Our customers still hand-solder connectors, terminals and heavy lugs, and the iron sits idle every time someone changes the work. I want a benchtop soldering robot with two work tables and its own wire feeder, so the operator can load one table while the iron works on the other. Figure on 200 a year. We're a small machine-building shop: no moulds or casting patterns for this one, and every machine goes together by hand.

Each table takes 10 kg, with work up to 160 x 140 mm, and the fixtures screw down with M4 on a 20 mm grid. Working travel is 500 mm across, 350 front to back and 100 up and down, at 500 mm/s. The iron has to get at a joint from any side, so 340 degrees of turn at 180 degrees a second, and come back to a taught point within 0.02 mm. It mustn't press with more than 5 N. Big joints need 350 W of heat and a tip at up to 480 °C. Wire runs from 0.6 to 1.6 mm, at up to 50 mm/s. The tip must get cleaned without the operator.

On site there's 220 V, 1000 W at most, and air at 0.4 to 0.8 MPa on 8 mm tube. Keep it within 900 wide, 750 deep and 1000 high, moving parts included, but not counting the screen and whatever holds it, the iron's controller, the hand control, or plugs and their cords. 100 kg all in. The touch screen has a VESA 100 back. The emergency stop has to cut drives and heat together, and a hot iron must never drop when the power goes. Where a table runs up to something fixed, leave the 25 mm finger gap of ISO 13854. Expect solder balls and flux everywhere.

**Design reasoning**

**Loading one table while the other works**

A loaded table is the heaviest thing that moves fast: 10 kg of work plus an estimated 1.6 kg of table and saddle. That is 114 N of weight and ½ × 11.6 × 0.5² = 1.45 J at full speed. I estimate the whole head, without its spool of solder, at 8.7 kg, of which 2.7 kg rises and falls. The tip presses with only 5 N, so travel and stiffness size this machine.

A bridge that travels over two fixed tables would put beam, columns and head on the front-to-back drive, and would sweep over the table being loaded. A jointed arm at the middle of the rear edge would have to reach √(250² + 350²) = 430 mm unsupported. I choose a fixed bridge that carries the head sideways, and a separate drive under each table.

The tables are 206 × 160 mm, 272 mm apart from middle to middle, with a 9 × 7 grid of M4 threads. At the front of its travel a table stands 115 mm clear of the head cover. At the rear its front edge lies under the tip, so the tip reaches its full depth. Each table sits 25 mm ahead of its guide blocks, and the back panel stands 5 mm behind the columns, which leaves 33.5 mm between table and panel; without the table's offset it would be 8.5 mm. A table that coasts into its end pins goes about 5.5 mm further and still leaves 28 mm. With the panel flush with the columns, that would be 23 mm, too little for a finger.

**Half a metre a second on a belt**

A screw of 10 mm lead would turn at 3000 rpm, where a stepper has little torque left. A 20-tooth pulley of 3 mm pitch moves 60 mm a turn, so 500 mm/s needs only 500 rpm. A closed-loop 2 N m stepper pulls 2π × 2 / 0.06 = 209 N at standstill, and I count on 125 N at speed. That gives a loaded table 125 / 11.6 = 10.8 m/s² before friction. Each belt run is drawn to 110 N, just over half the peak pull, so the slack run stays tight.

X and both Y axes use pairs of 15 mm miniature rails, 58 mm apart, with four blocks. With 10 kg at a table's side edge, the far rail sees 100 × (103 − 29) / 58 = 128 N of lift; these blocks carry kilonewtons. The X rails are 610 long: 500 of travel, 98 over the blocks and 6 at each end.

X and Y have no brakes. After an emergency stop a table can coast into its end pins, which stand 3 mm beyond the travel. These are 25 mm polyurethane jackets on steel cores. Z does have a power-off brake: 1 N m holds 105 N at the belt against 27 N of weight. Its motor gives about 80 N at speed.

**A tip that turns on itself**

If the tip stood off the turning axis, X and Y would have to chase it at every turn. So the tip lies on the axis. The iron leans 10 degrees on an arc plate centred on the tip, and can be set to about 27 degrees without moving the tip.

A 0.45 N m motor drives the shaft through 20 and 60 teeth, for 1.35 N m held; 180 degrees a second is only 90 rpm at the motor. The bearings' middles are 58 mm apart and the tip hangs 335 mm below the lower one, so bearing play shows up some six times larger at the tip. That rules out plain ball bearings with clearance. I use a matched, preloaded angular contact pair in one bore.

Since the tip may be at 480 °C, the mount grips the iron by its handle, from 96 mm above the tip. The iron can yield 4 mm on a small rail. Its spring has a rate of 79000 × 0.45⁴ / (8 × 5.35³ × 6) = 0.44 N/mm and is squeezed 1.5 to 5.5 mm. With about 2.3 N of weight, the tip presses with 3.0 to 4.7 N, before lean and friction are counted. A spring 1 mm longer when free would reach 5.2 N. The wire needle rides on the iron's barrel and stays aimed at the tip.

The feed wheel is 16 mm across, so 50 mm/s is one turn a second. A sprung, grooved roller presses the wire against its knurl.

For cleaning, a wet sponge needs refilling and chills the tip. Air is already on site, so a lance at 0.3 MPa blows across the tip into a catch box that lifts out.

**Frame and shop**

Side rails, columns and beam are 6063 profiles from three dies, the only dedicated tooling besides drilling jigs, so there are no moulds or casting patterns; T-slot, ledges and cable channel come with the section. Counting only the beam's two outer skins, I = 2 × 98 × 4 × 47² = 1.73 × 10⁶ mm⁴, and the head at mid-span bends it 85 × 680³ / (48 × 69000 × 1.73 × 10⁶) = 0.005 mm. The section is open at the rear, though, so twist is its weak side.

The bed is steel plate, laser-cut and ground to 7.8 mm, because the Y rails need a true seat. Most covers, console and tray are laser-cut and folded from 1.5 and 2 mm sheet. Deck and back panel are aluminium sheet, 4.5 kg lighter than steel. Cut edges on panels, tray and columns can cut a hand, so the shop rounds them all off before assembly. Saddles, carriages and head plates are milled from 6061, and the shaft and roller are turned. Dowelled joints have one round hole and one slot, so scatter in pin spacing cannot jam them.

Guides, motors, belts, bearings, iron, controller, electronics except one circuit board, screen and its VESA arm are bought. The hours for building 200 a year by hand are not worked out yet.

**Leads to a moving head**

The harness climbs inside the left column, runs along the beam's rear channel and passes through a 26-link drag chain to a latched socket behind the head. Rubber grips the leads at both ends of the chain. The iron's lead climbs outside the column, joins the chain, then hangs in a loop that serves Z and R. Air goes from the 8 mm inlet through regulator and valve, then by a 6 mm hose to the lance.

The stop button drops the drivers' enable, the contactor that feeds motors and iron, the Z brake and the air valve, all at once.

**Putting it together**

The bed goes onto the side rails, then deck, Y drives and tables, console, loaded tray and rear panel. The beam comes with its X axis built on, between left and right columns. Z plate, turning unit, feeder and iron follow. The X belt is tensioned through the left column, the Y belts before their strips and the console go on. The tray drops out between the feet, so electrical service means raising or tipping the machine. That keeps the deck closed against solder, but 95 kg can crush someone: a hoist must set the machine on a stand that bears only its feet, so that the tray comes down between them and nothing is tipped. Safe lifting is missed so far: the stand, and lifting points that carry the machine level and keep the slings off head, chain and screen, are still to be worked out.

**Against the brief**

Table guards, doors with their locks, a catch for the Z slide, brushes for the strips' sides, lifting points and the service stand are not yet in the model that follows; all of them hold up its release.

- Payload, travel and turn: met, with 500, 350 and 100 mm, 2 × 170 = 340 degrees, and 125 N to move 11.6 kg; speed under full load to be tested.
- Work of 160 × 140 mm: met on both tables: the tip reaches 89 mm right of table 2's middle, for 80 needed. The last 14 mm at the right of table 2 is out of reach.
- Fixture grid and VESA 100: met, with M4 threads at 20 mm and screen holes at 100 × 100 mm.
- 0.02 mm: to be tested, and my least certain figure. One encoder count is 60 / 4000 = 0.015 mm, the encoder does not see belt stretch, and Z and R have no encoder. That stretch must be calculated; too much of it would call for linear scales.
- Tip force: not shown yet. Leaving out the iron's lean, it is 2.3 + 0.44 × 5.5 = 4.7 N at full yield, but at 27 degrees 2.3 + 2.42 / cos 27° = 5.0 N. Beyond 4 mm the mount is solid, so taught depths must keep within that. That leaves nothing for rail friction and the pull of the iron's lead, so a softer spring must be chosen and the force measured.
- 350 W: met by the controller's rating. 480 °C: to be tested.
- Wire size and feed speed: met by the needle's 1.7 mm bore and π × 16 = 50.3 mm/s at the wheel; feeding to be tested.
- Tip cleaning: built in; its effect is to be tested.
- Supply: 350 + 400 + 77 W = 827 W before converter losses. At an assumed 90% efficiency that is 919 W if everything draws its full rating at once, but below 83% it would pass 1000 W. So the limit is open until the converters' efficiencies are known and the real draw is measured. A 500 W motor supply would bring that up to 1030 W. Hard starts on 400 W are to be tested. The air inlet takes 8 mm tube and the regulator is rated for 0.8 MPa: met.
- Size: about 850 wide with the feeder at the right end and the iron's lead at the left, 700 deep over the cleaner's air hose, 888 high. Met without guards and doors. These have 50 mm of width and of depth left, so the doors must slide up, not swing out; their fit beside feeder, iron's lead and screen is to be checked.
- Mass: about 94.6 kg estimated, without solder, guards and doors. With deck and back panel in steel it would be 99.1 kg, and guards and doors would use up the rest. As it is, 100 − 94.6 = 5.4 kg is left for solder, guards, doors, locks, Z catch, brushes and lifting points, so the margin is thin; their mass is to be added up, and the machine weighed with them on.
- Emergency stop and falling iron: provided by the circuit and the brake, to be tested. The brake holds through the belt, so a broken belt would still let the iron drop. This stays open until the Z slide gets a catch of its own, which the model lacks. The manual must also have that belt renewed at a fixed interval, which a life test has still to set, and the table doors must keep hands from under the iron. The end pins' squeeze, about 2.5 mm, is an estimate.
- Solder and flux: strips cover the X and Y rails, but their sides stay open; brushes or the like to close them are still to be designed, and to be tested.
- Finger gap: met at the back panel, where a table that coasts into its end pins still leaves about 28 mm; missed at the cleaner, whose hood passes table 1 at 2 mm, and at the front end blocks, where the saddles stop 14 mm short under the strips. Both places need a guard, and nothing yet keeps a hand out of a moving table's path. Each table needs side guards and a front door that stays locked while the table moves or the iron is over it. Their frames, slides, locks and lock circuit are still to be worked out.

Other weak spots: beam twist is neither calculated nor measured, and must be before release, the iron's loop serves a lean of only about 17 degrees before its lead must be drawn further through the clips, and the heater outlet's temperature is unproven.

design.py (build123d, millimetres) builds the pieces and their assembly, and ends with product, the parts list, where each made piece names the folder of its shop programs. Its other words: bodies: what moves as one, the first standing still; joins: how the copies of a body hold; joints: a tree, each at 0 in the pose drawn; stops: copies that meet at the end of a range; loops: pins that close a linkage; couples: gears, screws, belts and cables; springs: their two ends; cables: drawn only; order: each copy with the way it comes from, and how far; show: about six seconds of the product at work; beside: lies by the product; carries: the load of its use; yearly: how many are made in a year; spec: the ratings, loads, sizes and flows of such a product; drives: what moves each axis; tools: tool points with their payload. Part 1 of 5:

FILE: design.py
"""Benchtop soldering robot with two tables: axes Y1, Y2, X, Z and R, and a wire feeder."""

import math
from dataclasses import dataclass
from functools import cache

from build123d import *


UP, DOWN, LEFT, RIGHT, FRONT, BACK = (0, 0, 1), (0, 0, -1), (-1, 0, 0), (1, 0, 0), (0, -1, 0), (0, 1, 0)
SIDES = (-1, 1)
CUT = Mode.SUBTRACT


def grid(xs, ys):
    return [(x, y) for x in xs for y in ys]


def square(pitch, x=0, y=0):
    return grid((x - pitch / 2, x + pitch / 2), (y - pitch / 2, y + pitch / 2))


def level(spots, z):
    return [(x, y, z) for x, y in spots]


def polar(radius, angle):
    """A spot so many degrees from the second axis toward the first."""
    return radius * math.sin(math.radians(angle)), radius * math.cos(math.radians(angle))


# ---- Screws and sheet
PITCH = {3: 0.5, 4: 0.7, 5: 0.8, 6: 1, 8: 1.25}  # ISO 261
CORE = {3: 2.5, 4: 3.3, 5: 4.2, 6: 5, 8: 6.8}
CLEAR = {3: 3.4, 4: 4.5, 5: 5.5, 6: 6.6, 8: 9}  # ISO 273
SPOT = {3: 6.5, 4: 8, 5: 10, 6: 11}  # counterbores
THIN, THICK = 1.5, 2  # the two gauges of sheet; each is bent round its own thickness
LEAD_IN = 0.5
DOWEL_FLOAT, DOWEL_PLAY = 1, 0.04  # one dowel of each pair stands in a slot: its room each way along their line, and its play across
CLINCH_D = 5.4  # the hole of an M4 clinch nut
# Set screws, and all screws and nuts on moving links, go in with medium threadlocker

# ---- Base
BASE_HALF, BASE_LOW, DECK = 340, 20, 140
DECK_FRONT, BASE_REAR = -270, 318
SLOPE_TOP, NOSE, NOSE_TOP, NOSE_LOW, FASCIA = -290, -330, 95, 73, -315
FRONT_PROFILE = [(DECK_FRONT, DECK), (SLOPE_TOP, DECK), (NOSE, NOSE_TOP), (NOSE, NOSE_LOW), (FASCIA, NOSE_LOW), (FASCIA, BASE_LOW), (DECK_FRONT, BASE_LOW)]
SEAM = 0.2
RAIL_W, RAIL_WALL, RAIL_INNER, RAIL_SOLE = 42, 9, 5, 12  # side rail
RAIL_WEB, RAIL_ROOF = (96, 104), 126
DECK_REBATE, TRAY_REBATE, LEDGE, LEDGE_T = 35, 28, 60, 10  # from the outer face
T_SLOT, T_MOUTH, T_WIDTH, T_DEPTH = 18, 8, 16, 9  # T-slot 8
RAIL_ENDS = [(20, 27), (20, 100)]  # tapped in both ends: in from the outer face, height
FOOT_IN, FOOT_Y, FOOT_D = 14, (-235, 280), 25  # they stand clear of the tray
CHEEK_T, CHEEK_FLANGE, CHEEK_DEPTH, CHEEK_SCREW_IN = 6, 30, 14, 13
BED_TOP, BED_T, BED_HALF, BED_Y = 128, 7.8, 297, (-286, 316)  # 8 plate, ground on top
BED_FIXED_X = (-288, 288)
BED_SCREWS, BED_DOWELS = grid(BED_FIXED_X, (-230, -60, 110, 280)), grid(BED_FIXED_X, (-145, 195))
BED_WINDOW, BED_WINDOW_Y = (110, 170), (-120, 110)
BEARER_U, BEARER_W, BEARER_H = 52, 12, DECK - THICK - BED_TOP
CONSOLE_SCREW_Y, END_SCREW_Y, DECK_SCREW_Y = -279, (-253, 303), (-110, 30, 170)
TRAY_HALF, TRAY_LIP, TRAY_TOP = BASE_HALF - TRAY_REBATE - 0.5, 16, BASE_LOW + THICK
TRAY_SCREWS = grid((-306, 306), (-200, 20, 245))

# ---- Controls
SLOPE_WAY = tuple(Vector(0, NOSE_TOP - DECK, SLOPE_TOP - NOSE).normalized())
BUTTON_Z, BUTTON_PITCH, BUTTON_D, STOP_D = 120, 52, 19, 22
BUTTON_Y = SLOPE_TOP + (NOSE - SLOPE_TOP) * (DECK - BUTTON_Z) / (DECK - NOSE_TOP)
BUTTON_ROW = [(19 + k * BUTTON_PITCH, BUTTON_Y, BUTTON_Z) for k in range(6)]
LIT_BUTTONS = [(-109, BUTTON_Y, BUTTON_Z), BUTTON_ROW[2]]
PLAIN_BUTTONS = [BUTTON_ROW[k] for k in (0, 1, 3, 5)]
STOP_AT = BUTTON_ROW[4]
FASCIA_Z = 40  # the cut-outs clear the bend under them
LOW_BUTTON, PENDANT_SOCKET = (99, FASCIA, FASCIA_Z), (-255, FASCIA, FASCIA_Z)
ROCKERS, ROCKER_HOLE = [(162, FASCIA, FASCIA_Z), (246, FASCIA, FASCIA_Z)], (30, 22)
CONSOLE_EARTH = (284, -292, BASE_LOW)
DE9, DA15, DB25, HD15 = 12.5, 16.65, 23.5, 12.5  # half the pitch of a D-sub's jack posts, IEC 60807-3
DSUB_NOSE, JACK_POST_H, DSUB_EAR = 4, 4.3, 16  # off the panel: the socket's nose, the posts that the plug seats on, and the seat of its thumb screws

# ---- Rear panel, as x and z
REAR = BASE_REAR + THICK
FAN_AT, FAN, FAN_HOLES = (0, 78), 80, 71.5
INLET_AT, OUTLET_AT, INLET_HOLE, OUTLET_HOLE, MAINS_SCREWS = (245, 85), (-255, 95), (28, 32), (32, 24), (-20, 20)  # IEC 60320 C14 and C13
REAR_DSUBS = {"Link": ((-262, 55), DA15), "IO": ((-208, 55), DB25), "Picture": ((72, 102), HD15)}  # to the heater controller, the line and the screen
DATA_PORTS, DATA_PORT_D, DATA_PORT_DEPTH = {"Touch": (72, 76), "USB": (192, 100), "LAN": (-72, 100)}, 22, 28
USB_A, RJ45 = (12.5, 5.1, 9), (11.9, 8.4, 14)  # the openings of USB type A and IEC 60603-7
SUPPLY_AT, SUPPLY_D = (72, 48), 12  # the screen's 24 V, GX12
AIR_PORTS, AIR_THREADS, AIR_TUBES = [(-68, 60), (-200, 100)], (16, 14), (8, 6)  # inlet, cleaner
EARTH_AT, EARTH_WASHER = (200, 60), (8, 4.3, 0.5)  # DIN 6798 A

# ---- On the tray, as x and y
DRIVER, DRIVERS = (34, 104, 70), [(-262 + 42 * k, 90) for k in range(6)]  # X, Z, R, feed, Y1, Y2
UNITS = {  # middle, then length, width and height
    "Computer": ((-190, -190), (170, 100, 50)), "Motion card": ((-190, -60), (160, 100, 30)),
    "Motor supply": ((70, 50), (124, 215, 41)), "Logic supply": ((215, -10), (97, 159, 30)),
    "Contactor": ((195, 150), (45, 58, 57)), "Mains terminal": ((258, 150), (40, 30, 28)),
    "Air regulator": ((-68, 240), (40, 40, 50)), "Air valve": ((20, 240), (50, 20, 30))}
EAR = 10  # mounting lugs, at the front and the rear of each unit
BOARD_AT, BOARD, BOARD_T, BOARD_LIFT = (10, -170), (120, 80), 1.6, 10
BOARD_HOLES = grid((-55, 55), (-35, 35))
BOARD_PLUGS = {"Outputs": (-38, 30), "Brake": (-19, 30), "Lamp": (-5, 30), "Valve": (9, 30), "Contactor": (28, 30), "Drivers": (-48, 14), "Stop": (48, 14), "Reset": (48, -8),
               "Computer": (-43, -30), "Card": (-28, -30), "Screen": (-11, -30), "Light": (6, -30), "Fan": (19, -30), "Supply": (39, -30)}
TRAY_EARTH, BED_EARTH = (280, 235), (252, 112)
VENTS, VENT = grid((120, 170, 220), range(-240, -139, 10)), (40, 4)

# ---- Parts that the linear axes share
GUIDE_W, GUIDE_H, GUIDE_PITCH, GUIDE_SEAT = 15, 10, 40, 5.5  # MGN15
DATUM_D, DATUM_LENGTH, DATUM_H, DATUM_END = 4, 10, 3, 40  # each rail is pushed against three pins while it is screwed down
BLOCK, BLOCK_LOW, BLOCK_TOP, BLOCK_HOLES = (32, 42), 4, 16, grid((-12.5, 12.5), (-10, 10))  # MGN15C
CARRIAGE_T, CARRIAGE_SINK = 8, 3.5
CARRIAGE_TOP = BLOCK_TOP + CARRIAGE_T
NEMA23, NEMA23_HOLES, NEMA23_PILOT, NEMA23_FLANGE, NEMA23_SHAFT = 57, 47.14, 38.1, 5, 8
NEMA17, NEMA17_HOLES, NEMA17_PILOT, NEMA17_LENGTH, NEMA17_SHAFT = 42, 31, 22, 40, 5
AXIS_MOTOR_LENGTH, BRAKE_MOTOR_LENGTH, GLAND, SMALL_PLUG = 95, 96, (6, 13), 9  # gland: how far out, and how far from the rear
BELT_PITCH, PULLEY_TEETH, PULLEY_D, PULLEY_FLANGE = 3, 20, 18.34, 24  # HTD 3M
BELT_BACK, BELT_W, PULLEY_W, PULLEY_HUB, PULLEY_SCREW = 1.23, (3.5, 12.5), (2.5, 13.5), -5, -1.75
BELT_IN, BELT_OUT = PULLEY_D / 2, PULLEY_D / 2 + BELT_BACK
IDLER_TOP, IDLER_WASHER = 12, (15, 5.3, 1.2)  # ISO 7093
TONGUE_W, TONGUE_H, NUT_V, NUT_FLANGE = 7, 6.7, (-17, 6), (14, 3)  # the idler's sliding nut
IDLER_SLOT_W, IDLER_SLOT = TONGUE_W + 0.2, (NUT_V[0] - 6, NUT_V[1] + 6)  # the nut moves 3 each way
JACK_H, JACK_THREAD = 3.4, 10.5  # the screw that draws it lies so far over its flange
HOLDER_U, HOLDER_HALF, HOLDER_LOW, HOLDER_ROOF = (-7, 12.7), 18, 2, 13
GRIP_BACK, GRIP_H, GRIP_TEETH, GRIP_GROOVE, BELT_SQUEEZE = 2, 10, 11, (1.8, 1.2), 0.1
HOLDER_SCREWS, GRIP_SCREWS = grid((-2.5,), (-13.5, 13.5)), grid((5,), (-6, 6))
BUFFER, AXIS_BUFFER = (10, 22), (25, 25)  # diameter and height: on Z, and on X and Y, which have no brake
BUFFER_STUD, BUFFER_ROOM, OVERRUN = 7.5, 1.5, 3
SENSOR_SCREWS, SENSOR_BASE, SENSOR_H = (-9.5, 9.5), 4, 18
FLAG_T, FLAG_REACH, FLAG_LOW, FLAG_SCREWS, FLAG_SCREW_W = 1, 18, 11, (8, 16), BLOCK_TOP + CARRIAGE_T / 2

# ---- Tables
TABLE_X, TABLE_Y, Y_RANGE = 136, -152, (-53, 297)  # at the rear end 33 is left to the back panel, and 28 on squeezed end pins; a finger needs 25, ISO 13854
TABLE_LEAD = 25  # the table stands ahead of its blocks
TABLE, TABLE_T, TABLE_TOP, TABLE_GRID = (206, 160), 8, 186, 20
TABLE_SCREWS, TABLE_BORES = grid((-68.5, 68.5), (-32, 32)), grid((-31, 31), (-71, 71))
SADDLE_HALF, SADDLE_IN, CARRIAGE_HALF = 74, 63, 54
SADDLE_TOP = TABLE_TOP - TABLE_T - BED_TOP
STRIP_HALF, STRIP_TOP, STRIP_SKIRT, STRIP_Y = 61, 164, 10.5, (-266, 316)
END_HALF, END_T, END_H, END_SINK = 57, 18, STRIP_TOP - THICK - DECK, 10
END_PLATE_SCREWS = [(-53, 18), (53, 18), (-46, 6.5), (46, 6.5)]
STRIP_SCREWS = grid((-30, 30), (END_T / 2,))

# ---- Bridge
COLUMN_W, COLUMN_D, COLUMN_Y, COLUMN_TOP = 32, 110, 200, 608
COLUMN_WALL, COLUMN_SKIN, COLUMN_WEB, COLUMN_GROOVE = 8, 4, 23, 26
COLUMN_FRONT, COLUMN_REAR = COLUMN_Y - COLUMN_D / 2, COLUMN_Y + COLUMN_D / 2
BOLT_Y, FOOT_BOLT_Z, DOWEL_Z = (-36, 36), (50, 115), 82  # from the column's middle
HARNESS_D, HARNESS_Z, LEAD_D, GROMMET_RIM, GROMMET_SQUEEZE = 30, 64, 7, 1.5, 0.3
CAP_SCREWS = grid((COLUMN_W / 2,), (-51, 51))
BEAM_Z, BEAM_HALF, BEAM_FACE, BEAM_WEB, BEAM_LIP = 560, 49, 157, 8, 3
BEAM_CHANNEL, BEAM_CELL, BEAM_CELLS, BEAM_BOLT_Z = 32, (36, 45), [(14, 72), (89, 94)], (-40.5, 40.5)
BEAM_RIB = (16, 0.5)  # extruded under each rail, and milled off to a true seat
BEAM_DOWELS = grid((BEAM_FACE + BEAM_WEB / 2,), (BEAM_Z - 14, BEAM_Z + 14))  # y and z, in both ends
BEAM_TOP, BEAM_LOW = BEAM_Z + BEAM_HALF, BEAM_Z - BEAM_HALF
BEAM_EXIT = (-305, 188)  # where the harness comes up
BRIDGE_HALF = BASE_HALF + COLUMN_W
X_STRIP_Y, X_STRIP_T, X_STRIP_HALF = 125, 3, 41
X_STRIP_SCREWS = grid((-363, 363), (BEAM_Z - 16.5, BEAM_Z + 16.5))
X_CHEEK, X_CHEEK_TOP = (45, 55), 36
BEAM_COVER_SCREWS = grid((-356, 356), (BEAM_Z - 35, BEAM_Z + 35))
PANEL_REAR, PANEL_HALF, PANEL_FLANGE, PANEL_SCREW_Y, PANEL_SCREW_Z, NOTCH_X, NOTCH_TOP = COLUMN_REAR + 5, BASE_HALF - SEAM, 24, 242, (249, 360, 471), (64, 220), 166
LIGHT_AT, LIGHT_LENGTH, LIGHT_SCREWS, LIGHT_LEAD = (15, 164, BEAM_LOW), 312, (-130, 130), (-90, 171)
LAMP_AT, LAMP_SCREWS, LAMP_LEAD = (281, 243, BEAM_TOP), (-29, 29), (269, 241)

# ---- Head; its origin is on the face of the Z plate, level with the middle of the beam
HEAD_X, X_RANGE, Z_RANGE, R_RANGE = -252, (0, 500), (-50, 50), (-170, 170)
Z_PLATE_T = 10
HEAD_Y = BEAM_FACE - X_CHEEK_TOP - Z_PLATE_T
HEAD_HALF, HEAD_FRONT, HEAD_Z, HEAD_RADIUS = 63, -121, (-60.5, 276.5), 8.5
Z_PLATE_HALF = HEAD_HALF - THIN
Z_PLATE_SCREWS, Z_PLATE_DOWELS = grid((-46, 46), (-50, 50)), grid((-12,), (-50, 50))
COVER_SCREW_Z, LID_SCREWS = (-35, 75, 250), grid((-20, 20), (Z_PLATE_T / 2,))
HEAD_CABLES, HEAD_CABLES_D = (40, 185), 20
HEAD_LEADS = {"R motor": (0, 3, 5), "Z home": (-5, -3, 3), "R home": (5, -2, 3)}  # x, z and diameter in their grommet
SLIDE_U, SLIDE_HALF = (-50, 40), 45
BOX_Z, BOX_REAR, BOX_FLANGE, BOX_EXIT = (102, 209), 106, 15, (20, 50)  # the motor box
BOX_SCREWS = grid((-48, 48), (BOX_Z[0] - 9, BOX_Z[1] + 9))
HEAD_RIGHT, MOUNT_FRONT, MOUNT_SCREW_Z = 71, -16, (115, 195)
MOUNT_T = HEAD_RIGHT - Z_PLATE_HALF
ARM_Z, ARM_T, ARM_END, ARM_SCREW_Z = (135, 176), 10, 172, (143, 168)
CLIP_PAD, CLIP_T, CLIP_BORE, LEAD_CLIP_Y, LEAD_CLIP_Z = 14, 1.5, 6, 100, (589, 507)  # the clips for the iron's lead and the air hose
CLIP_H = CLIP_T + CLIP_BORE / 2

# ---- Drag chain
CHAIN_Y, CHAIN_W, CHAIN_H, CHAIN_TUNNEL, CHAIN_PITCH, CHAIN_PIN = 185, 40, 22, (32, 18), 27, 5
CHAIN_Z, CHAIN_END_Z = BEAM_TOP + 12, 716
CHAIN_START, CHAIN_END, CHAIN_HEAD_REACH = (-251, CHAIN_Z), (-166, CHAIN_END_Z), 15  # the first and the last pin
CHAIN_LINKS, CHAIN_LYING, CHAIN_TURN, CHAIN_BEND = 26, 12, 176.5, (-2, 46)
CHAIN_FOOT_SCREWS = grid((CHAIN_START[0] - 27,), (CHAIN_Y - 9, CHAIN_Y + 9))
CHAIN_HEAD_SCREWS = grid((CHAIN_Y,), (CHAIN_END_Z - 19, CHAIN_END_Z + 19))
# Each lead's lane in the harness: along y, toward the inside of its bends, and its diameter
CHAIN_LANES = {"Z motor": (-9.5, -2.5, 6), "R motor": (-3.5, -2.5, 5), "Feed motor": (2, -2.5, 5), "Iron": (10, -2.5, 5),
               "Z home": (-6, -8, 3), "R home": (-2.5, -8, 3), "Wire sensor": (1, -8, 3), "Brake": (4.5, -8, 3)}
LANES = {"X motor": (8.5, -3, 7), "X home": (0, 3, 3), "Lamp": (8, 4, 4), "Light": (-6.5, 5, 4), **CHAIN_LANES}
LANE_SHIFT, RELIEF_T, RELIEF_RADIUS = 4, 8, 4  # the lanes' offset in the chain, and the rubber that grips the leads at both its ends
HEAD_SOCKET, HEAD_SOCKET_H, HEAD_LATCH_Z, HEAD_SOCKET_SCREWS = ((-15, 7), (-9, 9)), 10, 6.5, grid((-10,), (-14, 14))  # y and z from the chain's middle

# ---- R unit; its origin is on the axis, under the housing
R_X, R_Y, R_Z = -275, 65, 565
R_SHAFT_D, R_SHAFT_LOW, R_SHAFT_TOP, R_SHAFT_END, R_THREAD = 17, -147, 108, 22, 12
R_BEARING, R_NIP = (15, 32, 9), 0.3  # 7002 C, back to back; the upper ring stands proud of the housing, so that the motor plate clamps the stack
R_HOUSING, R_LIP, R_LIP_D = ((-25, 25), (-27, HEAD_Y - CARRIAGE_TOP - R_Y), 70), 3, 28
R_HOUSING_SCREWS, R_CAP_SCREWS = grid((-20.5, 20.5), (21, 47)), grid((-19.5, 19.5), (-21.5, 16))
R_DOWELS = grid((R_HOUSING_SCREWS[0][0],), (8, 56))
R_PLATE_T, R_MOTOR, R_ADJUST = 6, (47, -35), 3
R_PLATE_TOP = R_HOUSING[2] + R_PLATE_T
R_PULLEY_Z, R_HUB_H, R_SCREW_Z = R_PLATE_TOP + 1, 20, 14
R_TEETH, R_PULLEY_D, R_BELT_BACK = (60, 20), (37.7, 12.22), 0.63  # 2GT
R_FLAG_Z, R_FLAG_R, R_FLAG_T = R_PULLEY_Z + R_HUB_H, 21, 2
R_POST_Y, R_POST_SCREWS = (-42, -32), grid((-5, 5), (-37,))
R_STOP_D, R_STOP_R, R_STOP_Z, R_STOP_TURN = 4, 27, -6, 45  # arm and pin meet at 171.5 degrees each way
R_STOP_HOLE = R_STOP_D - 0.02  # a press fit
R_STOP_WAY, R_STOP_AT = (*polar(1, R_STOP_TURN), 0), polar(-R_STOP_R, R_STOP_TURN)

# ---- Iron mount; its origin is the tip, and all behind the arc plate leans with the iron
TIP_Z, IRON_LEAN, IRON_YIELD = 237, 10, 4
CLAMP_HALF, CLAMP_Y, CLAMP_Z, CLAMP_SET_Z = 17, (-12, 18), (162, 201), (186, 196)
ARC_R, ARC_HALF, ARC_T, ARC_SPAN, ARC_SLOT = 172, 14, 6, (-15, 26), (-2.7, 20)
ARC_SCREWS = [polar(ARC_R, a) for a in (ARC_SLOT[0], -ARC_SLOT[0])]
TENON_W, TENON_H, TENON_HALF, TENON_PLAY = 8, 2, 4.2, 0.03  # the clamp's curved tenon, which runs in the arc plate; its half length is in degrees
ARC_TIES = [polar(r, a) for r in (163, 181) for a in (18, 23.5)]
CARRIER_Y, CARRIER_HALF, CARRIER_Z, CARRIER_SCREW_Z = (24, 29), 15, (80, 185), (165, 179)
CARRIER_DOWELS = [(-10, 163), (10, 181)]
SMALL_RAIL_Z, SMALL_RAIL_SCREW_Z, SMALL_BLOCK_Z, SMALL_BLOCK_L, SMALL_GUIDE_H = (90, 140), (100, 130), 117, 39, 12  # MGW9C
SMALL_RAIL = (18, 6)
SMALL_BLOCK_HOLES = grid((-10.5, 10.5), (SMALL_BLOCK_Z - 6, SMALL_BLOCK_Z + 6))
HANDLE_D, HANDLE_Z, BARREL_D, IRON_PLUG_Z = 16, (96, 181), 14, 169
IRON_HALF, IRON_Z, IRON_CAP_H, IRON_CAP_SCREWS, PINCH = 19, (96, 128), 9, (-14, 14), 0.3
POST_AT, POST_FOOT, POST_LENGTH, LUG_T, LUG_X = (-25.5, 7), 85, 25, 5, -31
RING_D, RING_Z, RING_SLOT_R = 42, (64, 70), 15.5
ROD_X, ROD_D, ROD_Z, ROD_ARM_H = 36, 4, (47, 124), 7
NEEDLE_LEAN, NEEDLE_D, NEEDLE_SPAN, NEEDLE_GRIP, NEEDLE_BLOCK_Y = 54, 3, (10, 105), 57, (-6.5, 4.5)
NEEDLE_BORE, NEEDLE_THREAD, FERRULE_LENGTH, FERRULE_SEAT, TUBE_D = 1.7, 5, 14, 8, 4
ROD_SET_Z = 51
IRON_SPRING = (0.45, 5.8, 6, 10.5)

# ---- Feeder; its origin is on the face of its plate, where the wheels meet
FEED_AT = (-111, HEAD_Y + MOUNT_FRONT, 636)
FEED_HALF, FEED_T, FEED_LOW, SPOOL_Z = 33, 6, -32, 151
FEED_SCREWS = grid((-26.5, 26.5), (65, 92))
WHEEL_D, WHEEL_HUB_Y = 16, -5
WIRE_X, WIRE_Y = -0.5, -12.4  # the path of wire from 0.6 to 1.6, which lies on the wheel's rim
CASE_FRONT, CASE_TOP, CASE_SCREW_Z, CASE_WINDOW = -30, 50, (-17, 38), (38, 17)
GUIDE_BLOCK, GUIDE_Z, GUIDE_SCREWS = (14, 21, 10), (FEED_LOW - 5.5, CASE_TOP + 5.5), (-3.5, 3.5)
NOZZLE_D, NOZZLE_LENGTH, NOZZLE_GAP, NOZZLE_BORE, NOZZLE_THREAD, NOZZLE_HOLE, NOZZLE_MOUTH = 9, 50, 10, 34, 7, 2, 3
LEVER_PIVOT, LEVER_HALF, LEVER_Y, LEVER_END = (-13, 32), 4.5, (-9.9, -0.1), -42
LEVER_TAB = (4, -30)  # its thickness, and how far forward it reaches
ROLLER_BEARING = (3, 10, 4)  # 623
ROLLER_BORE, ROLLER_LIP, ROLLER_LIP_D = ROLLER_BEARING[1] - 0.01, 1, 8.5  # N7, against a lip that touches the outer ring only
SEAT_X, SEAT_HALF, SEAT_H, SEAT_SCREWS = (-31.5, -22.5), 11, 12, (-7, 7)
FEED_SPRING_AT, FEED_SPRING_X, LEVER_SPRING = (-5, -17), (-22, -12), (0.6, 5.5, 5, 13)
WIRE_SENSOR, WIRE_SENSOR_SCREWS = ((-17, 10), (-18, 0), (61.5, 84)), grid((5.5,), (68, 77))
SENSOR_LEAD, SENSOR_LEAD_D = (-10, 72), 5.5  # its lead leaves to the rear
SPINDLE_D, SPINDLE_LENGTH, SPINDLE_THREAD, CONE_D, CONE_H, CONE_AT = 10, 70, 12, 22, 14, (1, 52)

# ---- Tip cleaner; its origin is on the deck, under the middle of its front
CLEANER_AT = (-277, 60, DECK)
CLEANER_PLATE, CLEANER_PLATE_T, CLEANER_SLOT_Y = ((-57, 56), (-5, 169)), 6, (47, 109)
CLEANER_SLOT_X, CLEANER_SHIFT = T_SLOT - BASE_HALF - CLEANER_AT[0], 4  # it can be set away from the table only
CLEANER_BASE_HALF, CLEANER_LENGTH, CLEANER_BASE_TOP, CLEANER_SCREWS = 34.5, 130, 14, grid((0,), (20, 100))
CATCH_HALF, CATCH_LENGTH, CATCH_TOP, CATCH_SHOULDER, CATCH_MOUTH, CATCH_VEE = 33.5, 118, 67, 8, 13.5, 52
CATCH_NOTCH, CATCH_LIP, CLEANER_HOLES = (26.5, 10), (2, 1.5), (-19, -7)
HOOD_TOP, HOOD_FRONT, HOOD_CHEEK, HOOD_SCREW_Y, HOOD_SCREW_Z = 71, 40, 38, (14, 110), 10
BLOW_X, BLOW_Z, BLOW_DIP, CATCH_LIFT = -16, 59, 5, 2
BLOW_REACH = CLEANER_AT[1] + CLEANER_LENGTH - R_Y
HOSE_CLIP = (-262, 243, DECK)

# ---- Screen, heater controller and pendant
SCREEN_AT, SCREEN_TURN, SCREEN, GLASS, SCREEN_T, VESA = (387.5, -235, 523), -34, (375, 300), (304, 230), 45, 100
GLASS_T, GLASS_ROOM, GLASS_SQUEEZE = 2, 1.5, 0.3
SHOULDER, ELBOW, WRIST_BACK, WRIST_DROP = (413, COLUMN_Y, 191), (560, 55, 296), 85, 25
ARM_SECTION, ARM_HUB, LOWER_RISES, UPPER_RISES = 36, 44, (20, 38, 60, 73, 80, 83), (22, 40, 80, 122, 162, 180)  # the height of a link's middle at each fifth
BRACKET_SCREWS = grid((-COLUMN_WEB, COLUMN_WEB), (158, 215))
HEATER_AT, HEATER = (-440, 160, 0), (124, 140, 308)
HEATER_KEYS, HEATER_DISPLAY, HEATER_SWITCH = [(x, 195) for x in (-21.5, 0, 21.5)], (0, 223), (30, 109)
PENDANT_AT, PENDANT = (-344, -451, 0), (142, 90, 24)


@dataclass
class Slide:
    """A belt-driven slide in its own frame: u across, v along, w off the seat of its rails."""

    name: str
    frame: Location
    wall: float  # the plate that carries rails, motor and idler
    rails: tuple  # u
    rail_mid: float
    rail_length: float
    carriage: float
    half: float  # half the carriage's length
    block_v: float
    travel: tuple
    belt_u: float
    holder_v: float
    motor_v: float
    idler_v: float
    jack_v: float  # the face on which the tensioning screw bears
    buffer_u: float
    sensor_u: float
    home: int  # the end of the travel at which the sensor stands
    sink: float = 0  # motor and idler nut lie so deep in the back of the plate
    buffer: tuple = AXIS_BUFFER

    def rail_holes(self):
        return grid(self.rails, [self.rail_mid + v for v in guide_holes(self.rail_length)])

    def datum_pins(self):
        reach = self.rail_length / 2 - DATUM_END
        return grid([u - math.copysign(GUIDE_W + DATUM_D, u) / 2 for u in self.rails], [self.rail_mid + k * reach for k in (-1, 0, 1)])

    def jack(self):
        return self.belt_u, self.jack_v, self.sink - self.wall + JACK_H

    def blocks(self):
        return grid(self.rails, (-self.block_v, self.block_v))

    def block_holes(self):
        return [(u + du, v + dv) for u, v in self.blocks() for du, dv in BLOCK_HOLES]

    def holder_holes(self):
        return [(self.belt_u + u, self.holder_v + v) for u, v in HOLDER_SCREWS]

    def flag_holes(self):
        return [(self.sensor_u + self.home * u, self.home * self.half, FLAG_SCREW_W) for u in FLAG_SCREWS]

    def buffers(self):
        return [(self.buffer_u, self.carriage + end + s * (self.half + OVERRUN + self.buffer[0] / 2)) for s, end in zip(SIDES, self.travel)]

    def sensor(self):
        return self.sensor_u, self.carriage + self.travel[self.home > 0] + self.home * (self.half + FLAG_REACH - 4)

    def sensor_holes(self):
        return [(self.sensor_u + u, self.sensor()[1]) for u in SENSOR_SCREWS]

    def motor_holes(self):
        return square(NEMA23_HOLES, self.belt_u, self.motor_v)

    def rider(self):
        return self.frame * Pos(0, self.carriage)

    def way(self, local):
        return turned(self.frame, local)


def guide_holes(length):
    count = int((length - 12) // GUIDE_PITCH) + 1
    return [(k - (count - 1) / 2) * GUIDE_PITCH for k in range(count)]


def spot(frame, point):
    return tuple(round(c, 4) for c in (frame * Pos(point)).position)


def turned(frame, way):
    return tuple(round(c, 6) + 0 for c in (frame * Pos(way)).position - frame.position)


# The rails
Y1, Y2 = (Slide(name, Pos(s * TABLE_X, 0, BED_TOP), BED_T, (-29, 29), -5, 460, TABLE_Y + TABLE_LEAD, CARRIAGE_HALF, 28, Y_RANGE, 0, 0, 272, -232, -262, 29, -29, 1) for name, s in (("y1", -1), ("y2", 1)))
X = Slide("x", Location(Plane((0, BEAM_FACE, BEAM_Z), x_dir=DOWN, z_dir=FRONT)), BEAM_WEB, (-29, 29), -2, 610, HEAD_X, CARRIAGE_HALF, 28, X_RANGE, 0, -30, 308, -319, -BASE_HALF - COLUMN_WALL, -29, 29, -1)
Z = Slide("z", Location(Plane((HEAD_X, HEAD_Y, BEAM_Z), x_dir=RIGHT, z_dir=FRONT)), Z_PLATE_T, (7,), 50, 200, 50, SLIDE_HALF, 23.5, Z_RANGE, -30, 15, 175, -30.5, HEAD_Z[0], 34, 7, 1, NUT_FLANGE[1], BUFFER)
AXES = (Y1, Y2, X, Z)
Y_LEAD, X_LEAD = (-33.5, 252), (-334, 535.5)  # the home sensors' leads pass here: u and v, and x and z

BEAM = Pos(0, BEAM_FACE, BEAM_Z)
HEAD = Pos(HEAD_X, HEAD_Y, BEAM_Z)
R_UNIT = Pos(R_X, R_Y, R_Z)
TIP = Pos(R_X, R_Y, TIP_Z)
IRON = TIP * Rot(0, -IRON_LEAN, 0)
NEEDLE = IRON * Rot(0, NEEDLE_LEAN, 0)
FERRULE = NEEDLE * Pos(0, 0, NEEDLE_SPAN[1] - NEEDLE_THREAD)
FEEDER = Pos(FEED_AT)
CLEANER = Pos(CLEANER_AT)
MONITOR = Pos(SCREEN_AT) * Rot(0, 0, SCREEN_TURN)
WRIST = spot(MONITOR, (0, WRIST_BACK, -WRIST_DROP))


# ---------------------------------------------------------------- Features
# "way" always points out of the metal: it is the side that drill and screw come from.

def on(point, way=UP):
    across = RIGHT if abs(way[0]) < 0.01 else BACK
    return Location(Plane(point, x_dir=across, z_dir=way))


def within(frame, points, inside=Location()):
    """Points of one frame, as another frame sees them."""
    return [spot(inside.inverse() * frame, p) for p in points]


def block(x, y, z, mode=Mode.ADD):
    with Locations((sum(x) / 2, sum(y) / 2, sum(z) / 2)):
        Box(abs(x[1] - x[0]), abs(y[1] - y[0]), abs(z[1] - z[0]), mode=mode)


def disc(d, low, high, mode=Mode.ADD):
    with Locations((0, 0, (low + high) / 2)):
        Cylinder(d / 2, abs(high - low), mode=mode)


def studs(points, way, d, height):
    with Locations(*[on(p, way) for p in points]):
        Cylinder(d / 2, height, align=(Align.CENTER, Align.CENTER, Align.MIN))


def holes(points, way, d, depth):
    with Locations(*[on(p, way) for p in points]):
        Cylinder(d / 2, depth, align=(Align.CENTER, Align.CENTER, Align.MAX), mode=CUT)


def sinks(points, way, d, mouth):
    """A cone of 90 degrees from mouth down to d."""
    with Locations(*[on(p, way) for p in points]):
        Cone(d / 2, mouth / 2, (mouth - d) / 2, align=(Align.CENTER, Align.CENTER, Align.MAX), mode=CUT)


def tapped(points, way, m, depth):
    """A blind thread, with the core hole two pitches deeper."""
    holes(points, way, m, depth)
    holes(points, way, CORE[m], depth + 2 * PITCH[m])


def counterbored(points, way, m, depth, sink):
    holes(points, way, CLEAR[m], depth)
    holes(points, way, SPOT[m], sink)


def dowel_seats(pair, way, d, depth):
    """For two dowels that are pressed into the mate: a slot along their line for the first, and a reamed hole for the second."""
    first, second = pair
    with BuildSketch(Plane(first, x_dir=Vector(second) - Vector(first), z_dir=way)) as slot:
        SlotCenterToCenter(2 * DOWEL_FLOAT, d + DOWEL_PLAY)
    extrude(slot.sketch, -depth, mode=CUT)
    holes([second], way, d, depth)


def rectangle(x, y, radius=0, mode=Mode.ADD):
    with Locations((sum(x) / 2, sum(y) / 2)):
        size = abs(x[1] - x[0]), abs(y[1] - y[0])
        RectangleRounded(*size, radius, mode=mode) if radius else Rectangle(*size, mode=mode)


def corners(sketch, points):
    return [sketch.vertices().sort_by_distance((*p, 0))[0] for p in points]


def bent(points, t, radius=None):
    """The section of a folded sheet: one face runs through the points, and the metal lies to their left."""
    radius = radius or t
    line = [Vector(*p) for p in points]
    ways = [(b - a).normalized() for a, b in zip(line, line[1:])]
    lefts = [Vector(-w.Y, w.X) for w in ways]
    other = [p + (a + b) * (t / (1 + a.dot(b))) for p, a, b in zip(line, lefts[:1] + lefts, lefts + lefts[-1:])]
    with BuildSketch() as section:
        Polygon(*line, *other[::-1], align=None)
        for p, q, a, b in zip(line[1:], other[1:], ways, ways[1:]):
            outer, inner = (p, q) if a.cross(b).Z > 0 else (q, p)
            fillet(corners(section, [(outer.X, outer.Y)]), radius + t)
            fillet(corners(section, [(inner.X, inner.Y)]), radius)
    return section.sketch


def profile(points):
    """Half the section of a round piece, as radius and height."""
    with BuildSketch(Plane.XZ) as half:
        Polygon(*points, align=None)
    return half.sketch


def arc_slot(angles, width, mode=Mode.ADD):
    """A slot on the arc that is centred on the iron's tip."""
    SlotArc(Edge.make_three_point_arc(*(polar(ARC_R, a) for a in (angles[0], sum(angles) / 2, angles[1]))), width, mode=mode)


def drive_holes(axis, inside, play=0.1):
    """All that a slide's rails, motor, idler, tensioner, buffers and sensor need in the plate that carries them."""
    seat, out = inside.inverse() * axis.frame, axis.way(UP)

    def points(spots):
        return within(seat, level(spots, 0))

    holes(points(axis.rail_holes()), out, 3, axis.wall)
    holes(points(axis.datum_pins()), out, DATUM_D, axis.wall)
    holes(points(axis.motor_holes()), out, 4, axis.wall)
    holes(points(axis.buffers()), out, 6, axis.wall)
    holes(points([(axis.belt_u, axis.motor_v)]), out, NEMA23_PILOT + play, axis.wall)  # NEMA 23
    with BuildSketch(Plane(seat * Pos(axis.belt_u, axis.idler_v + sum(IDLER_SLOT) / 2))) as slot:
        SlotOverall(IDLER_SLOT[1] - IDLER_SLOT[0], IDLER_SLOT_W, rotation=90)
    extrude(slot.sketch, -axis.wall, mode=CUT)
    holes(within(seat, [axis.jack()]), axis.way(FRONT), CLEAR[4], axis.idler_v - axis.jack_v)
    return points(axis.sensor_holes())


def carriage_holes(axis):
    """Screws to the blocks and the belt holder, and threads for the home flag."""
    counterbored(level(axis.block_holes() + axis.holder_holes(), CARRIAGE_TOP), UP, 3, CARRIAGE_T, CARRIAGE_SINK)
    tapped(axis.flag_holes(), (0, axis.home, 0), 3, 6)


# ---------------------------------------------------------------- Base

def ledge_dowels(s):
    """Where the bed's dowels enter the side rail of side s."""
    return [(x - s * BASE_HALF, y, BED_TOP - BED_T) for x, y in BED_DOWELS if x * s > 0]


def side_rail(s):
    """An extruded rail; x = 0 is its outer face, and s is its side."""
    def inward(*sizes):
        return tuple(-s * d for d in sizes)

    with BuildPart() as rail:
        with BuildSketch(Plane.XZ.offset(-BASE_REAR)):
            rectangle(inward(0, RAIL_W), (BASE_LOW, DECK))
            rectangle(inward(RAIL_W, LEDGE), (BED_TOP - BED_T - LEDGE_T, BED_TOP - BED_T))
            rectangle(inward(DECK_REBATE, RAIL_W), (DECK - THICK, DECK), mode=CUT)
            rectangle(inward(TRAY_REBATE, RAIL_W), (BASE_LOW, TRAY_TOP), mode=CUT)
            rectangle(inward(T_SLOT - T_MOUTH / 2, T_SLOT + T_MOUTH / 2), (DECK - THICK, DECK), mode=CUT)
            rectangle(inward(T_SLOT - T_WIDTH / 2, T_SLOT + T_WIDTH / 2), (DECK - T_DEPTH, DECK - THICK), 0.5, CUT)
            for cell in ((BASE_LOW + RAIL_SOLE, RAIL_WEB[0]), (RAIL_WEB[1], RAIL_ROOF)):
                rectangle(inward(RAIL_WALL, RAIL_W - RAIL_INNER), cell, 1, CUT)
        extrude(amount=BASE_REAR - DECK_FRONT)
        outer, edge = (s, 0, 0), s * BASE_HALF
        holes([(x - edge, y, BED_TOP - BED_T) for x, y in BED_SCREWS if x * s > 0], UP, 6, LEDGE_T)
        dowel_seats(ledge_dowels(s), UP, 6, LEDGE_T)
        holes([(x - edge, y, TRAY_TOP) for x, y in TRAY_SCREWS if x * s > 0], DOWN, 4, RAIL_SOLE - THICK)
        holes([(-s * FOOT_IN, y, BASE_LOW) for y in FOOT_Y], DOWN, 8, RAIL_SOLE)
        holes([(0, COLUMN_Y + y, z) for y, z in grid(BOLT_Y, (*FOOT_BOLT_Z, DOWEL_Z))], outer, 6, RAIL_WALL)
        for y, way in ((DECK_FRONT, FRONT), (BASE_REAR, BACK)):
            tapped([(-s * d, y, z) for d, z in RAIL_ENDS], way, 4, 13)
        if s < 0:
            holes([(0, COLUMN_Y, HARNESS_Z)], outer, HARNESS_D, RAIL_W)
    return rail.part


def make_left_side_rail():
    return side_rail(-1)


def make_right_side_rail():
    return side_rail(1)


def cheek(s):
    """Closes one end of the console; x = 0 is its outer face."""
    with BuildPart() as end:
        with BuildSketch(Plane.YZ) as outline:
            Polygon(*FRONT_PROFILE, align=None)
            fillet(corners(outline, FRONT_PROFILE[1:-1]), 2 * THICK)
        extrude(amount=CHEEK_T, dir=(-s, 0, 0))
        block((-s * CHEEK_T, -s * CHEEK_FLANGE), (DECK_FRONT - CHEEK_DEPTH, DECK_FRONT), (TRAY_TOP, DECK - THICK))
        holes([(-s * d, DECK_FRONT - CHEEK_DEPTH, z) for d, z in RAIL_ENDS], FRONT, CLEAR[4], CHEEK_DEPTH)
        tapped([(-s * CHEEK_SCREW_IN, DECK_FRONT - CHEEK_DEPTH / 2, TRAY_TOP)], DOWN, 4, 10)
    return end.part


def make_left_cheek():
    return cheek(-1)


def make_right_cheek():
    return cheek(1)


BEARER_X = [s * TABLE_X + u for s in SIDES for u in (-BEARER_U, BEARER_U)]
BEARER_HOLE_Y = (CONSOLE_SCREW_Y, *END_SCREW_Y, *DECK_SCREW_Y)
CONSOLE_LOW_SCREWS = [(s * (BASE_HALF - CHEEK_SCREW_IN), DECK_FRONT - CHEEK_DEPTH / 2, BASE_LOW) for s in SIDES]


def make_bed():
    """Carries both Y axes; z = 0 is its ground top."""
    with BuildPart() as bed:
        with BuildSketch():
            rectangle((-BED_HALF, BED_HALF), BED_Y, 4)
            with Locations(*grid((0,), BED_WINDOW_Y)):
                RectangleRounded(*BED_WINDOW, 20, mode=CUT)
            for s in SIDES:
                rectangle((s * TABLE_X - 6, s * TABLE_X + 6), (BED_Y[0] - 2, Y1.jack_v), 1, CUT)  # for the tensioning screw and its key
        extrude(amount=-BED_T)
        for axis in (Y1, Y2):
            holes(drive_holes(axis, Pos(0, 0, BED_TOP), 0.4), UP, 3, BED_T)
            holes(within(axis.frame, level([Y_LEAD], 0), Pos(0, 0, BED_TOP)), UP, LEAD_D, BED_T)
        holes(level(grid(BEARER_X, BEARER_HOLE_Y), 0), UP, 3, BED_T)
        holes(level([BED_EARTH], 0), UP, 4, BED_T)
        holes(level(BED_SCREWS, 0), UP, CLEAR[6], BED_T)
        holes(level(BED_DOWELS, 0), UP, 6, BED_T)
    return bed.part


def make_deck_bearer():
    with BuildPart() as bearer:
        block((-BEARER_W / 2, BEARER_W / 2), BED_Y, (0, BEARER_H))
        holes(level(grid((0,), BEARER_HOLE_Y), BEARER_H), UP, CLEAR[3], BEARER_H)
    return bearer.part


def deck_panel(x, screws):
    with BuildPart() as panel:
        with BuildSketch():
            rectangle(x, (DECK_FRONT + SEAM, BASE_REAR))
            with Locations(*grid(screws, (*END_SCREW_Y, *DECK_SCREW_Y))):
                Circle(CLEAR[3] / 2, mode=CUT)
        extrude(amount=THICK / 2, both=True)
    return panel.part


def make_middle_deck():
    return deck_panel((BEARER_X[1] - BEARER_W / 2, BEARER_X[2] + BEARER_W / 2), BEARER_X[1:3])


def make_side_deck():
    """x = 0 is its row of screws; the left one is the right one turned over."""
    return deck_panel((-BEARER_W / 2, BASE_HALF - DECK_REBATE - 0.5 - BEARER_X[3]), (0,))


def dsub_outline(half, grow=0):
    """The nose of a D-sub socket; its D is drawn as a rectangle"""
    RectangleRounded(2 * (half - 4.3 + grow), 2 * (4 + grow), 2 + grow)


def dsub_cutout(at, half):
    with Locations(at):
        dsub_outline(half, 1)
        with Locations((-half, 0), (half, 0)):
            Circle(1.55)


def make_console():
    with BuildPart() as console:
        with BuildSketch(Plane.YZ):
            add(bent(FRONT_PROFILE, THICK))
        extrude(amount=BASE_HALF - CHEEK_T - SEAM, both=True)
        holes(LIT_BUTTONS + PLAIN_BUTTONS, SLOPE_WAY, BUTTON_D + 0.3, THICK)
        holes([STOP_AT], SLOPE_WAY, STOP_D + 0.3, THICK)  # IEC 60947-5-1
        with BuildSketch(Plane.XZ.offset(-FASCIA)):
            with Locations(LOW_BUTTON[::2]):
                Circle((BUTTON_D + 0.3) / 2)
            with Locations(*[p[::2] for p in ROCKERS]):
                Rectangle(*ROCKER_HOLE)
            dsub_cutout(PENDANT_SOCKET[::2], DE9)
        extrude(amount=-THICK, mode=CUT)
        holes(level(grid(BEARER_X, (CONSOLE_SCREW_Y,)), DECK), UP, CLEAR[3], THICK)
        holes([*CONSOLE_LOW_SCREWS, CONSOLE_EARTH], DOWN, CLEAR[4], THICK)
    return console.part


REAR_SCREWS = [(s * (BASE_HALF - d), z) for s in SIDES for d, z in RAIL_ENDS]
FAN_SCREWS = square(FAN_HOLES, *FAN_AT)
MAINS_HOLES = [(x + dx, z) for x, z in (INLET_AT, OUTLET_AT) for dx in MAINS_SCREWS]


def make_rear_panel():
    """y = 0 is its outer face"""
    with BuildPart() as panel:
        with BuildSketch(Plane.XZ):
            rectangle((-BASE_HALF, BASE_HALF), (BASE_LOW, DECK), 2)
        extrude(amount=THICK)
        with BuildSketch(Plane.XZ):
            for rise in range(-32, 33, 8):
                with Locations((FAN_AT[0], FAN_AT[1] + rise)):
                    SlotOverall(round(2 * math.sqrt(37**2 - rise**2)), 4)
            for at, hole in ((INLET_AT, INLET_HOLE), (OUTLET_AT, OUTLET_HOLE)):
                with Locations(at):
                    Rectangle(*hole)
            for at, d in (*zip(AIR_PORTS, AIR_THREADS), *((at, DATA_PORT_D) for at in DATA_PORTS.values()), (SUPPLY_AT, SUPPLY_D)):
                with Locations(at):
                    Circle((d + 0.5) / 2)
            with Locations(*REAR_SCREWS, *FAN_SCREWS, EARTH_AT):
                Circle(CLEAR[4] / 2)
            with Locations(*MAINS_HOLES):
                Circle(CLEAR[3] / 2)
            for at, half in REAR_DSUBS.values():
                dsub_cutout(at, half)
        extrude(amount=THICK, mode=CUT)
    return panel.part


def lugs(at, size):
    return [(at[0], at[1] + s * (size[1] + EAR) / 2) for s in SIDES]


UNIT_SCREWS = [p for at, size in (*UNITS.values(), *((at, DRIVER) for at in DRIVERS)) for p in lugs(at, size)]
BOARD_SCREWS = [(BOARD_AT[0] + x, BOARD_AT[1] + y) for x, y in BOARD_HOLES]

def make_tray():
    """Carries the electrics and closes the base from below; z = 0 is its underside"""
    front, rear = DECK_FRONT + SEAM, BASE_REAR - SEAM
    with BuildPart() as tray:
        with BuildSketch(Plane.YZ):
            add(bent([(front, TRAY_LIP), (front, 0), (rear, 0), (rear, TRAY_LIP)], THICK))
        extrude(amount=BED_HALF, both=True)
        block((-TRAY_HALF, TRAY_HALF), (front + 2 * THICK, rear - 2 * THICK), (0, THICK))
        with BuildSketch():
            with Locations(*VENTS):
                SlotOverall(*VENT)
        extrude(amount=THICK, mode=CUT)
        holes(level([*TRAY_SCREWS, TRAY_EARTH], 0), DOWN, CLEAR[4], THICK)
        holes(level(UNIT_SCREWS, THICK), UP, CLINCH_D, THICK)
        holes(level(BOARD_SCREWS, THICK), UP, 4.2, THICK)
    return tray.part


def make_io_board():
    """Spreads 24 V through five fuses, latches the stop circuit, and switches brake, lamp, valve and contactor"""
    with BuildPart() as board:
        with BuildSketch():
            Rectangle(*BOARD)
            with Locations(*BOARD_HOLES):
                Circle(1.6, mode=CUT)
        extrude(amount=BOARD_T)
    return board.part


# ---------------------------------------------------------------- Slides and tables

def make_belt_holder():
    """Hangs under a carriage. The toothed grip is screwed under its roof, and its outer jaw keeps the belt's teeth in the grip"""
    with BuildPart() as holder:
        block(HOLDER_U, (-HOLDER_HALF, HOLDER_HALF), (HOLDER_LOW, BLOCK_TOP))
        block((GRIP_BACK, BELT_OUT - BELT_SQUEEZE), (-HOLDER_HALF, HOLDER_HALF), (HOLDER_LOW, HOLDER_ROOF), CUT)
        holes(level(HOLDER_SCREWS, BLOCK_TOP), UP, 3, BLOCK_TOP - HOLDER_LOW)
        holes(level(GRIP_SCREWS, BLOCK_TOP), UP, CLEAR[3], BLOCK_TOP - HOLDER_ROOF)
        sinks(level(GRIP_SCREWS, BLOCK_TOP), UP, CLEAR[3], 7.12)  # ISO 10642, 0.2 under the face
    return holder.part


def make_belt_grip():
    """Its grooves take the teeth of the HTD 3M belt"""
    width, depth = GRIP_GROOVE
    with BuildPart() as grip:
        with BuildSketch(Plane.XY.offset(HOLDER_ROOF)):
            rectangle((GRIP_BACK, BELT_IN), (-HOLDER_HALF, HOLDER_HALF))
            with Locations((BELT_IN, 0)), GridLocations(0, BELT_PITCH, 1, GRIP_TEETH):
                Rectangle(2 * depth, width, mode=CUT)
        extrude(amount=-GRIP_H)
        holes(level(GRIP_SCREWS, HOLDER_ROOF), UP, 3, GRIP_H)
    return grip.part


def make_idler_nut():
    """Slides in the plate's slot, where a screw draws it to tension the belt; the idler's bolt then locks it. z = 0 is the back of the plate"""
    width, thickness = NUT_FLANGE
    with BuildPart() as nut:
        block((-width / 2, width / 2), NUT_V, (-thickness, 0))
        block((-TONGUE_W / 2, TONGUE_W / 2), NUT_V, (0, TONGUE_H))
        holes([(0, 0, TONGUE_H)], UP, 5, TONGUE_H + thickness)
        tapped([(0, NUT_V[0], JACK_H)], FRONT, 4, JACK_THREAD)
    return nut.part


def make_home_flag():
    """Its foot lies on a carriage's end at y = 0, and its blade at x = 0 enters the sensor"""
    with BuildPart() as flag:
        with BuildSketch(Plane.XY.offset(BLOCK_TOP)):
            add(bent([(-FLAG_T / 2, FLAG_REACH), (-FLAG_T / 2, 0), (FLAG_SCREWS[1] + 4.5, 0)], FLAG_T))
        extrude(amount=CARRIAGE_T)
        block((-FLAG_T / 2, FLAG_T / 2), (6, FLAG_REACH), (FLAG_LOW, BLOCK_TOP))
        holes([(u, FLAG_T, FLAG_SCREW_W) for u in FLAG_SCREWS], BACK, CLEAR[3], FLAG_T)
    return flag.part


SADDLE_SCREWS = [(x, y - TABLE_LEAD) for x, y in TABLE_SCREWS]


def make_saddle():
    """Rides on four blocks, and reaches round the cover strip to the table."""
    with BuildPart() as saddle:
        with BuildSketch(Plane.XZ.offset(-CARRIAGE_HALF)):
            rectangle((-SADDLE_HALF, SADDLE_HALF), (BLOCK_TOP, SADDLE_TOP))
            rectangle((-SADDLE_IN, SADDLE_IN), (CARRIAGE_TOP, SADDLE_TOP), mode=CUT)
        extrude(amount=2 * CARRIAGE_HALF + TABLE_LEAD)
        with BuildSketch(Plane.XY.offset(BLOCK_TOP)):
            rectangle((-SADDLE_IN, SADDLE_IN), (-CARRIAGE_HALF - 2 * TABLE_LEAD, -CARRIAGE_HALF), 10.5)  # the cheeks pass buffer and end block
        extrude(amount=CARRIAGE_T, mode=CUT)
        carriage_holes(Y1)
        tapped(level(SADDLE_SCREWS, SADDLE_TOP), UP, 5, 11)
    return saddle.part


def make_table():
    with BuildPart() as table:
        with BuildSketch():
            RectangleRounded(*TABLE, 4)
        extrude(amount=-TABLE_T)
        with GridLocations(TABLE_GRID, TABLE_GRID, 9, 7):
            Hole(2, TABLE_T)  # M4
        holes(level(TABLE_SCREWS, 0), UP, CLEAR[5], TABLE_T)
        sinks(level(TABLE_SCREWS, 0), UP, CLEAR[5], 11.2)  # ISO 10642
        counterbored(level(TABLE_BORES, 0), UP, 6, TABLE_T, 4.5)
    return table.part


END_SCREWS = grid((-BEARER_U, BEARER_U), (END_SCREW_Y[0] - STRIP_Y[0],))


def make_end_block():
    """Bridges the gap in the deck and carries one end of a strip; y = 0 is its outer face"""
    (buffer_u, buffer_v), (buffer_d, buffer_h) = Y1.buffers()[0], Y1.buffer
    with BuildPart() as end:
        block((-END_HALF, END_HALF), (0, END_T), (0, END_H))
        with BuildSketch(), Locations((buffer_u, buffer_v - STRIP_Y[0] + END_T / 2)):  # a pocket over the front buffer
            SlotCenterToCenter(END_T, buffer_d + 2 * BUFFER_ROOM, rotation=90)
        extrude(amount=BED_TOP + buffer_h + BUFFER_ROOM - DECK, mode=CUT)
        counterbored(level(END_SCREWS, END_H), UP, 3, END_H, END_SINK)
        tapped(level(STRIP_SCREWS, END_H), UP, 3, 8)
        tapped([(u, 0, w) for u, w in END_PLATE_SCREWS], FRONT, 3, 5.5)
    return end.part


def make_end_plate():
    with BuildPart() as plate:
        with BuildSketch(Plane.XZ):
            rectangle((-STRIP_HALF, STRIP_HALF), (0, STRIP_TOP - DECK), 1)
            with Locations(*END_PLATE_SCREWS):
                Circle(CLEAR[3] / 2, mode=CUT)
        extrude(amount=THICK)
    return plate.part


def make_y_strip():
    """Keeps solder off the rails; z = 0 is its top."""
    with BuildPart() as strip:
        with BuildSketch(Plane.XZ.offset(-STRIP_Y[1])):
            add(bent([(STRIP_HALF, -STRIP_SKIRT), (STRIP_HALF, 0), (-STRIP_HALF, 0), (-STRIP_HALF, -STRIP_SKIRT)], THICK))
        extrude(amount=STRIP_Y[1] - STRIP_Y[0])
        holes([(u, y - s * v, 0) for s, y in zip(SIDES, STRIP_Y) for u, v in STRIP_SCREWS], UP, CLEAR[3], THICK)
    return strip.part


# ---------------------------------------------------------------- Bridge

COLUMN_BOLTS = grid(BOLT_Y, (*FOOT_BOLT_Z, *(BEAM_Z + z for z in BEAM_BOLT_Z)))
COLUMN_DOWELS, TOP_DOWELS = grid(BOLT_Y, (DOWEL_Z,)), [(y - COLUMN_Y, z) for y, z in BEAM_DOWELS]


def column(s):
    """An extruded post; x = 0 is its inner face and y = 0 its middle. The left one carries the harness."""
    half, inner, outer = COLUMN_D / 2, (-s, 0, 0), (s, 0, 0)
    webs = COLUMN_WEB - COLUMN_WALL / 2, COLUMN_WEB + COLUMN_WALL / 2
    with BuildPart() as post:
        with BuildSketch(Plane.XY.offset(BASE_LOW)):
            rectangle((0, s * COLUMN_W), (-half, half), 1)
            for cell in ((-half + COLUMN_WALL, -webs[1]), (-webs[0], webs[0]), (webs[1], half - COLUMN_WALL)):
                rectangle((s * COLUMN_WALL, s * (COLUMN_W - COLUMN_SKIN)), cell, 1, CUT)
            with Locations(*grid((0,), (-COLUMN_GROOVE, COLUMN_GROOVE))):
                Rectangle(2, 2, mode=CUT)
        extrude(amount=COLUMN_TOP - BASE_LOW)
        holes([(0, y, z) for y, z in COLUMN_BOLTS], inner, CLEAR[6], COLUMN_WALL)
        dowel_seats([(0, y, z) for y, z in COLUMN_DOWELS], inner, 6, COLUMN_WALL)
        dowel_seats([(0, y, z) for y, z in TOP_DOWELS], inner, 4, COLUMN_WALL)
        holes([(s * COLUMN_W, y, z) for y, z in COLUMN_BOLTS], outer, SPOT[6], COLUMN_SKIN)
        holes([(0, PANEL_SCREW_Y - COLUMN_Y, z) for z in PANEL_SCREW_Z], inner, 4, COLUMN_WALL)
        holes([(x - s * BASE_HALF, -half, z) for x, z in X_STRIP_SCREWS if x * s > 0], FRONT, 4, COLUMN_WALL)
        holes([(x - s * BASE_HALF, half, z) for x, z in BEAM_COVER_SCREWS if x * s > 0], BACK, 4, COLUMN_WALL)
        tapped([(s * x, y, COLUMN_TOP) for x, y in CAP_SCREWS], UP, 3, 7.5)
        if s < 0:
            holes([(0, 0, z) for z in (HARNESS_Z, BEAM_Z)], inner, HARNESS_D, COLUMN_WALL)
            jack_y = spot(X.frame, X.jack())[1] - COLUMN_Y  # the X belt is tensioned from outside
            holes([(0, jack_y, BEAM_Z)], inner, CLEAR[4], COLUMN_WALL)
            holes([(-COLUMN_W, jack_y, BEAM_Z)], outer, SPOT[6], COLUMN_SKIN)
        else:
            tapped([(COLUMN_W, y, z) for y, z in BRACKET_SCREWS], outer, 5, 12)
    return post.part


def make_left_column():
    return column(-1)


def make_right_column():
    return column(1)


def make_column_cap():
    with BuildPart() as cap:
        with BuildSketch():
            rectangle((0, COLUMN_W), (-COLUMN_D / 2, COLUMN_D / 2), 1)
            with Locations(*CAP_SCREWS):
                Circle(CLEAR[3] / 2, mode=CUT)
        extrude(amount=THICK)
    return cap.part
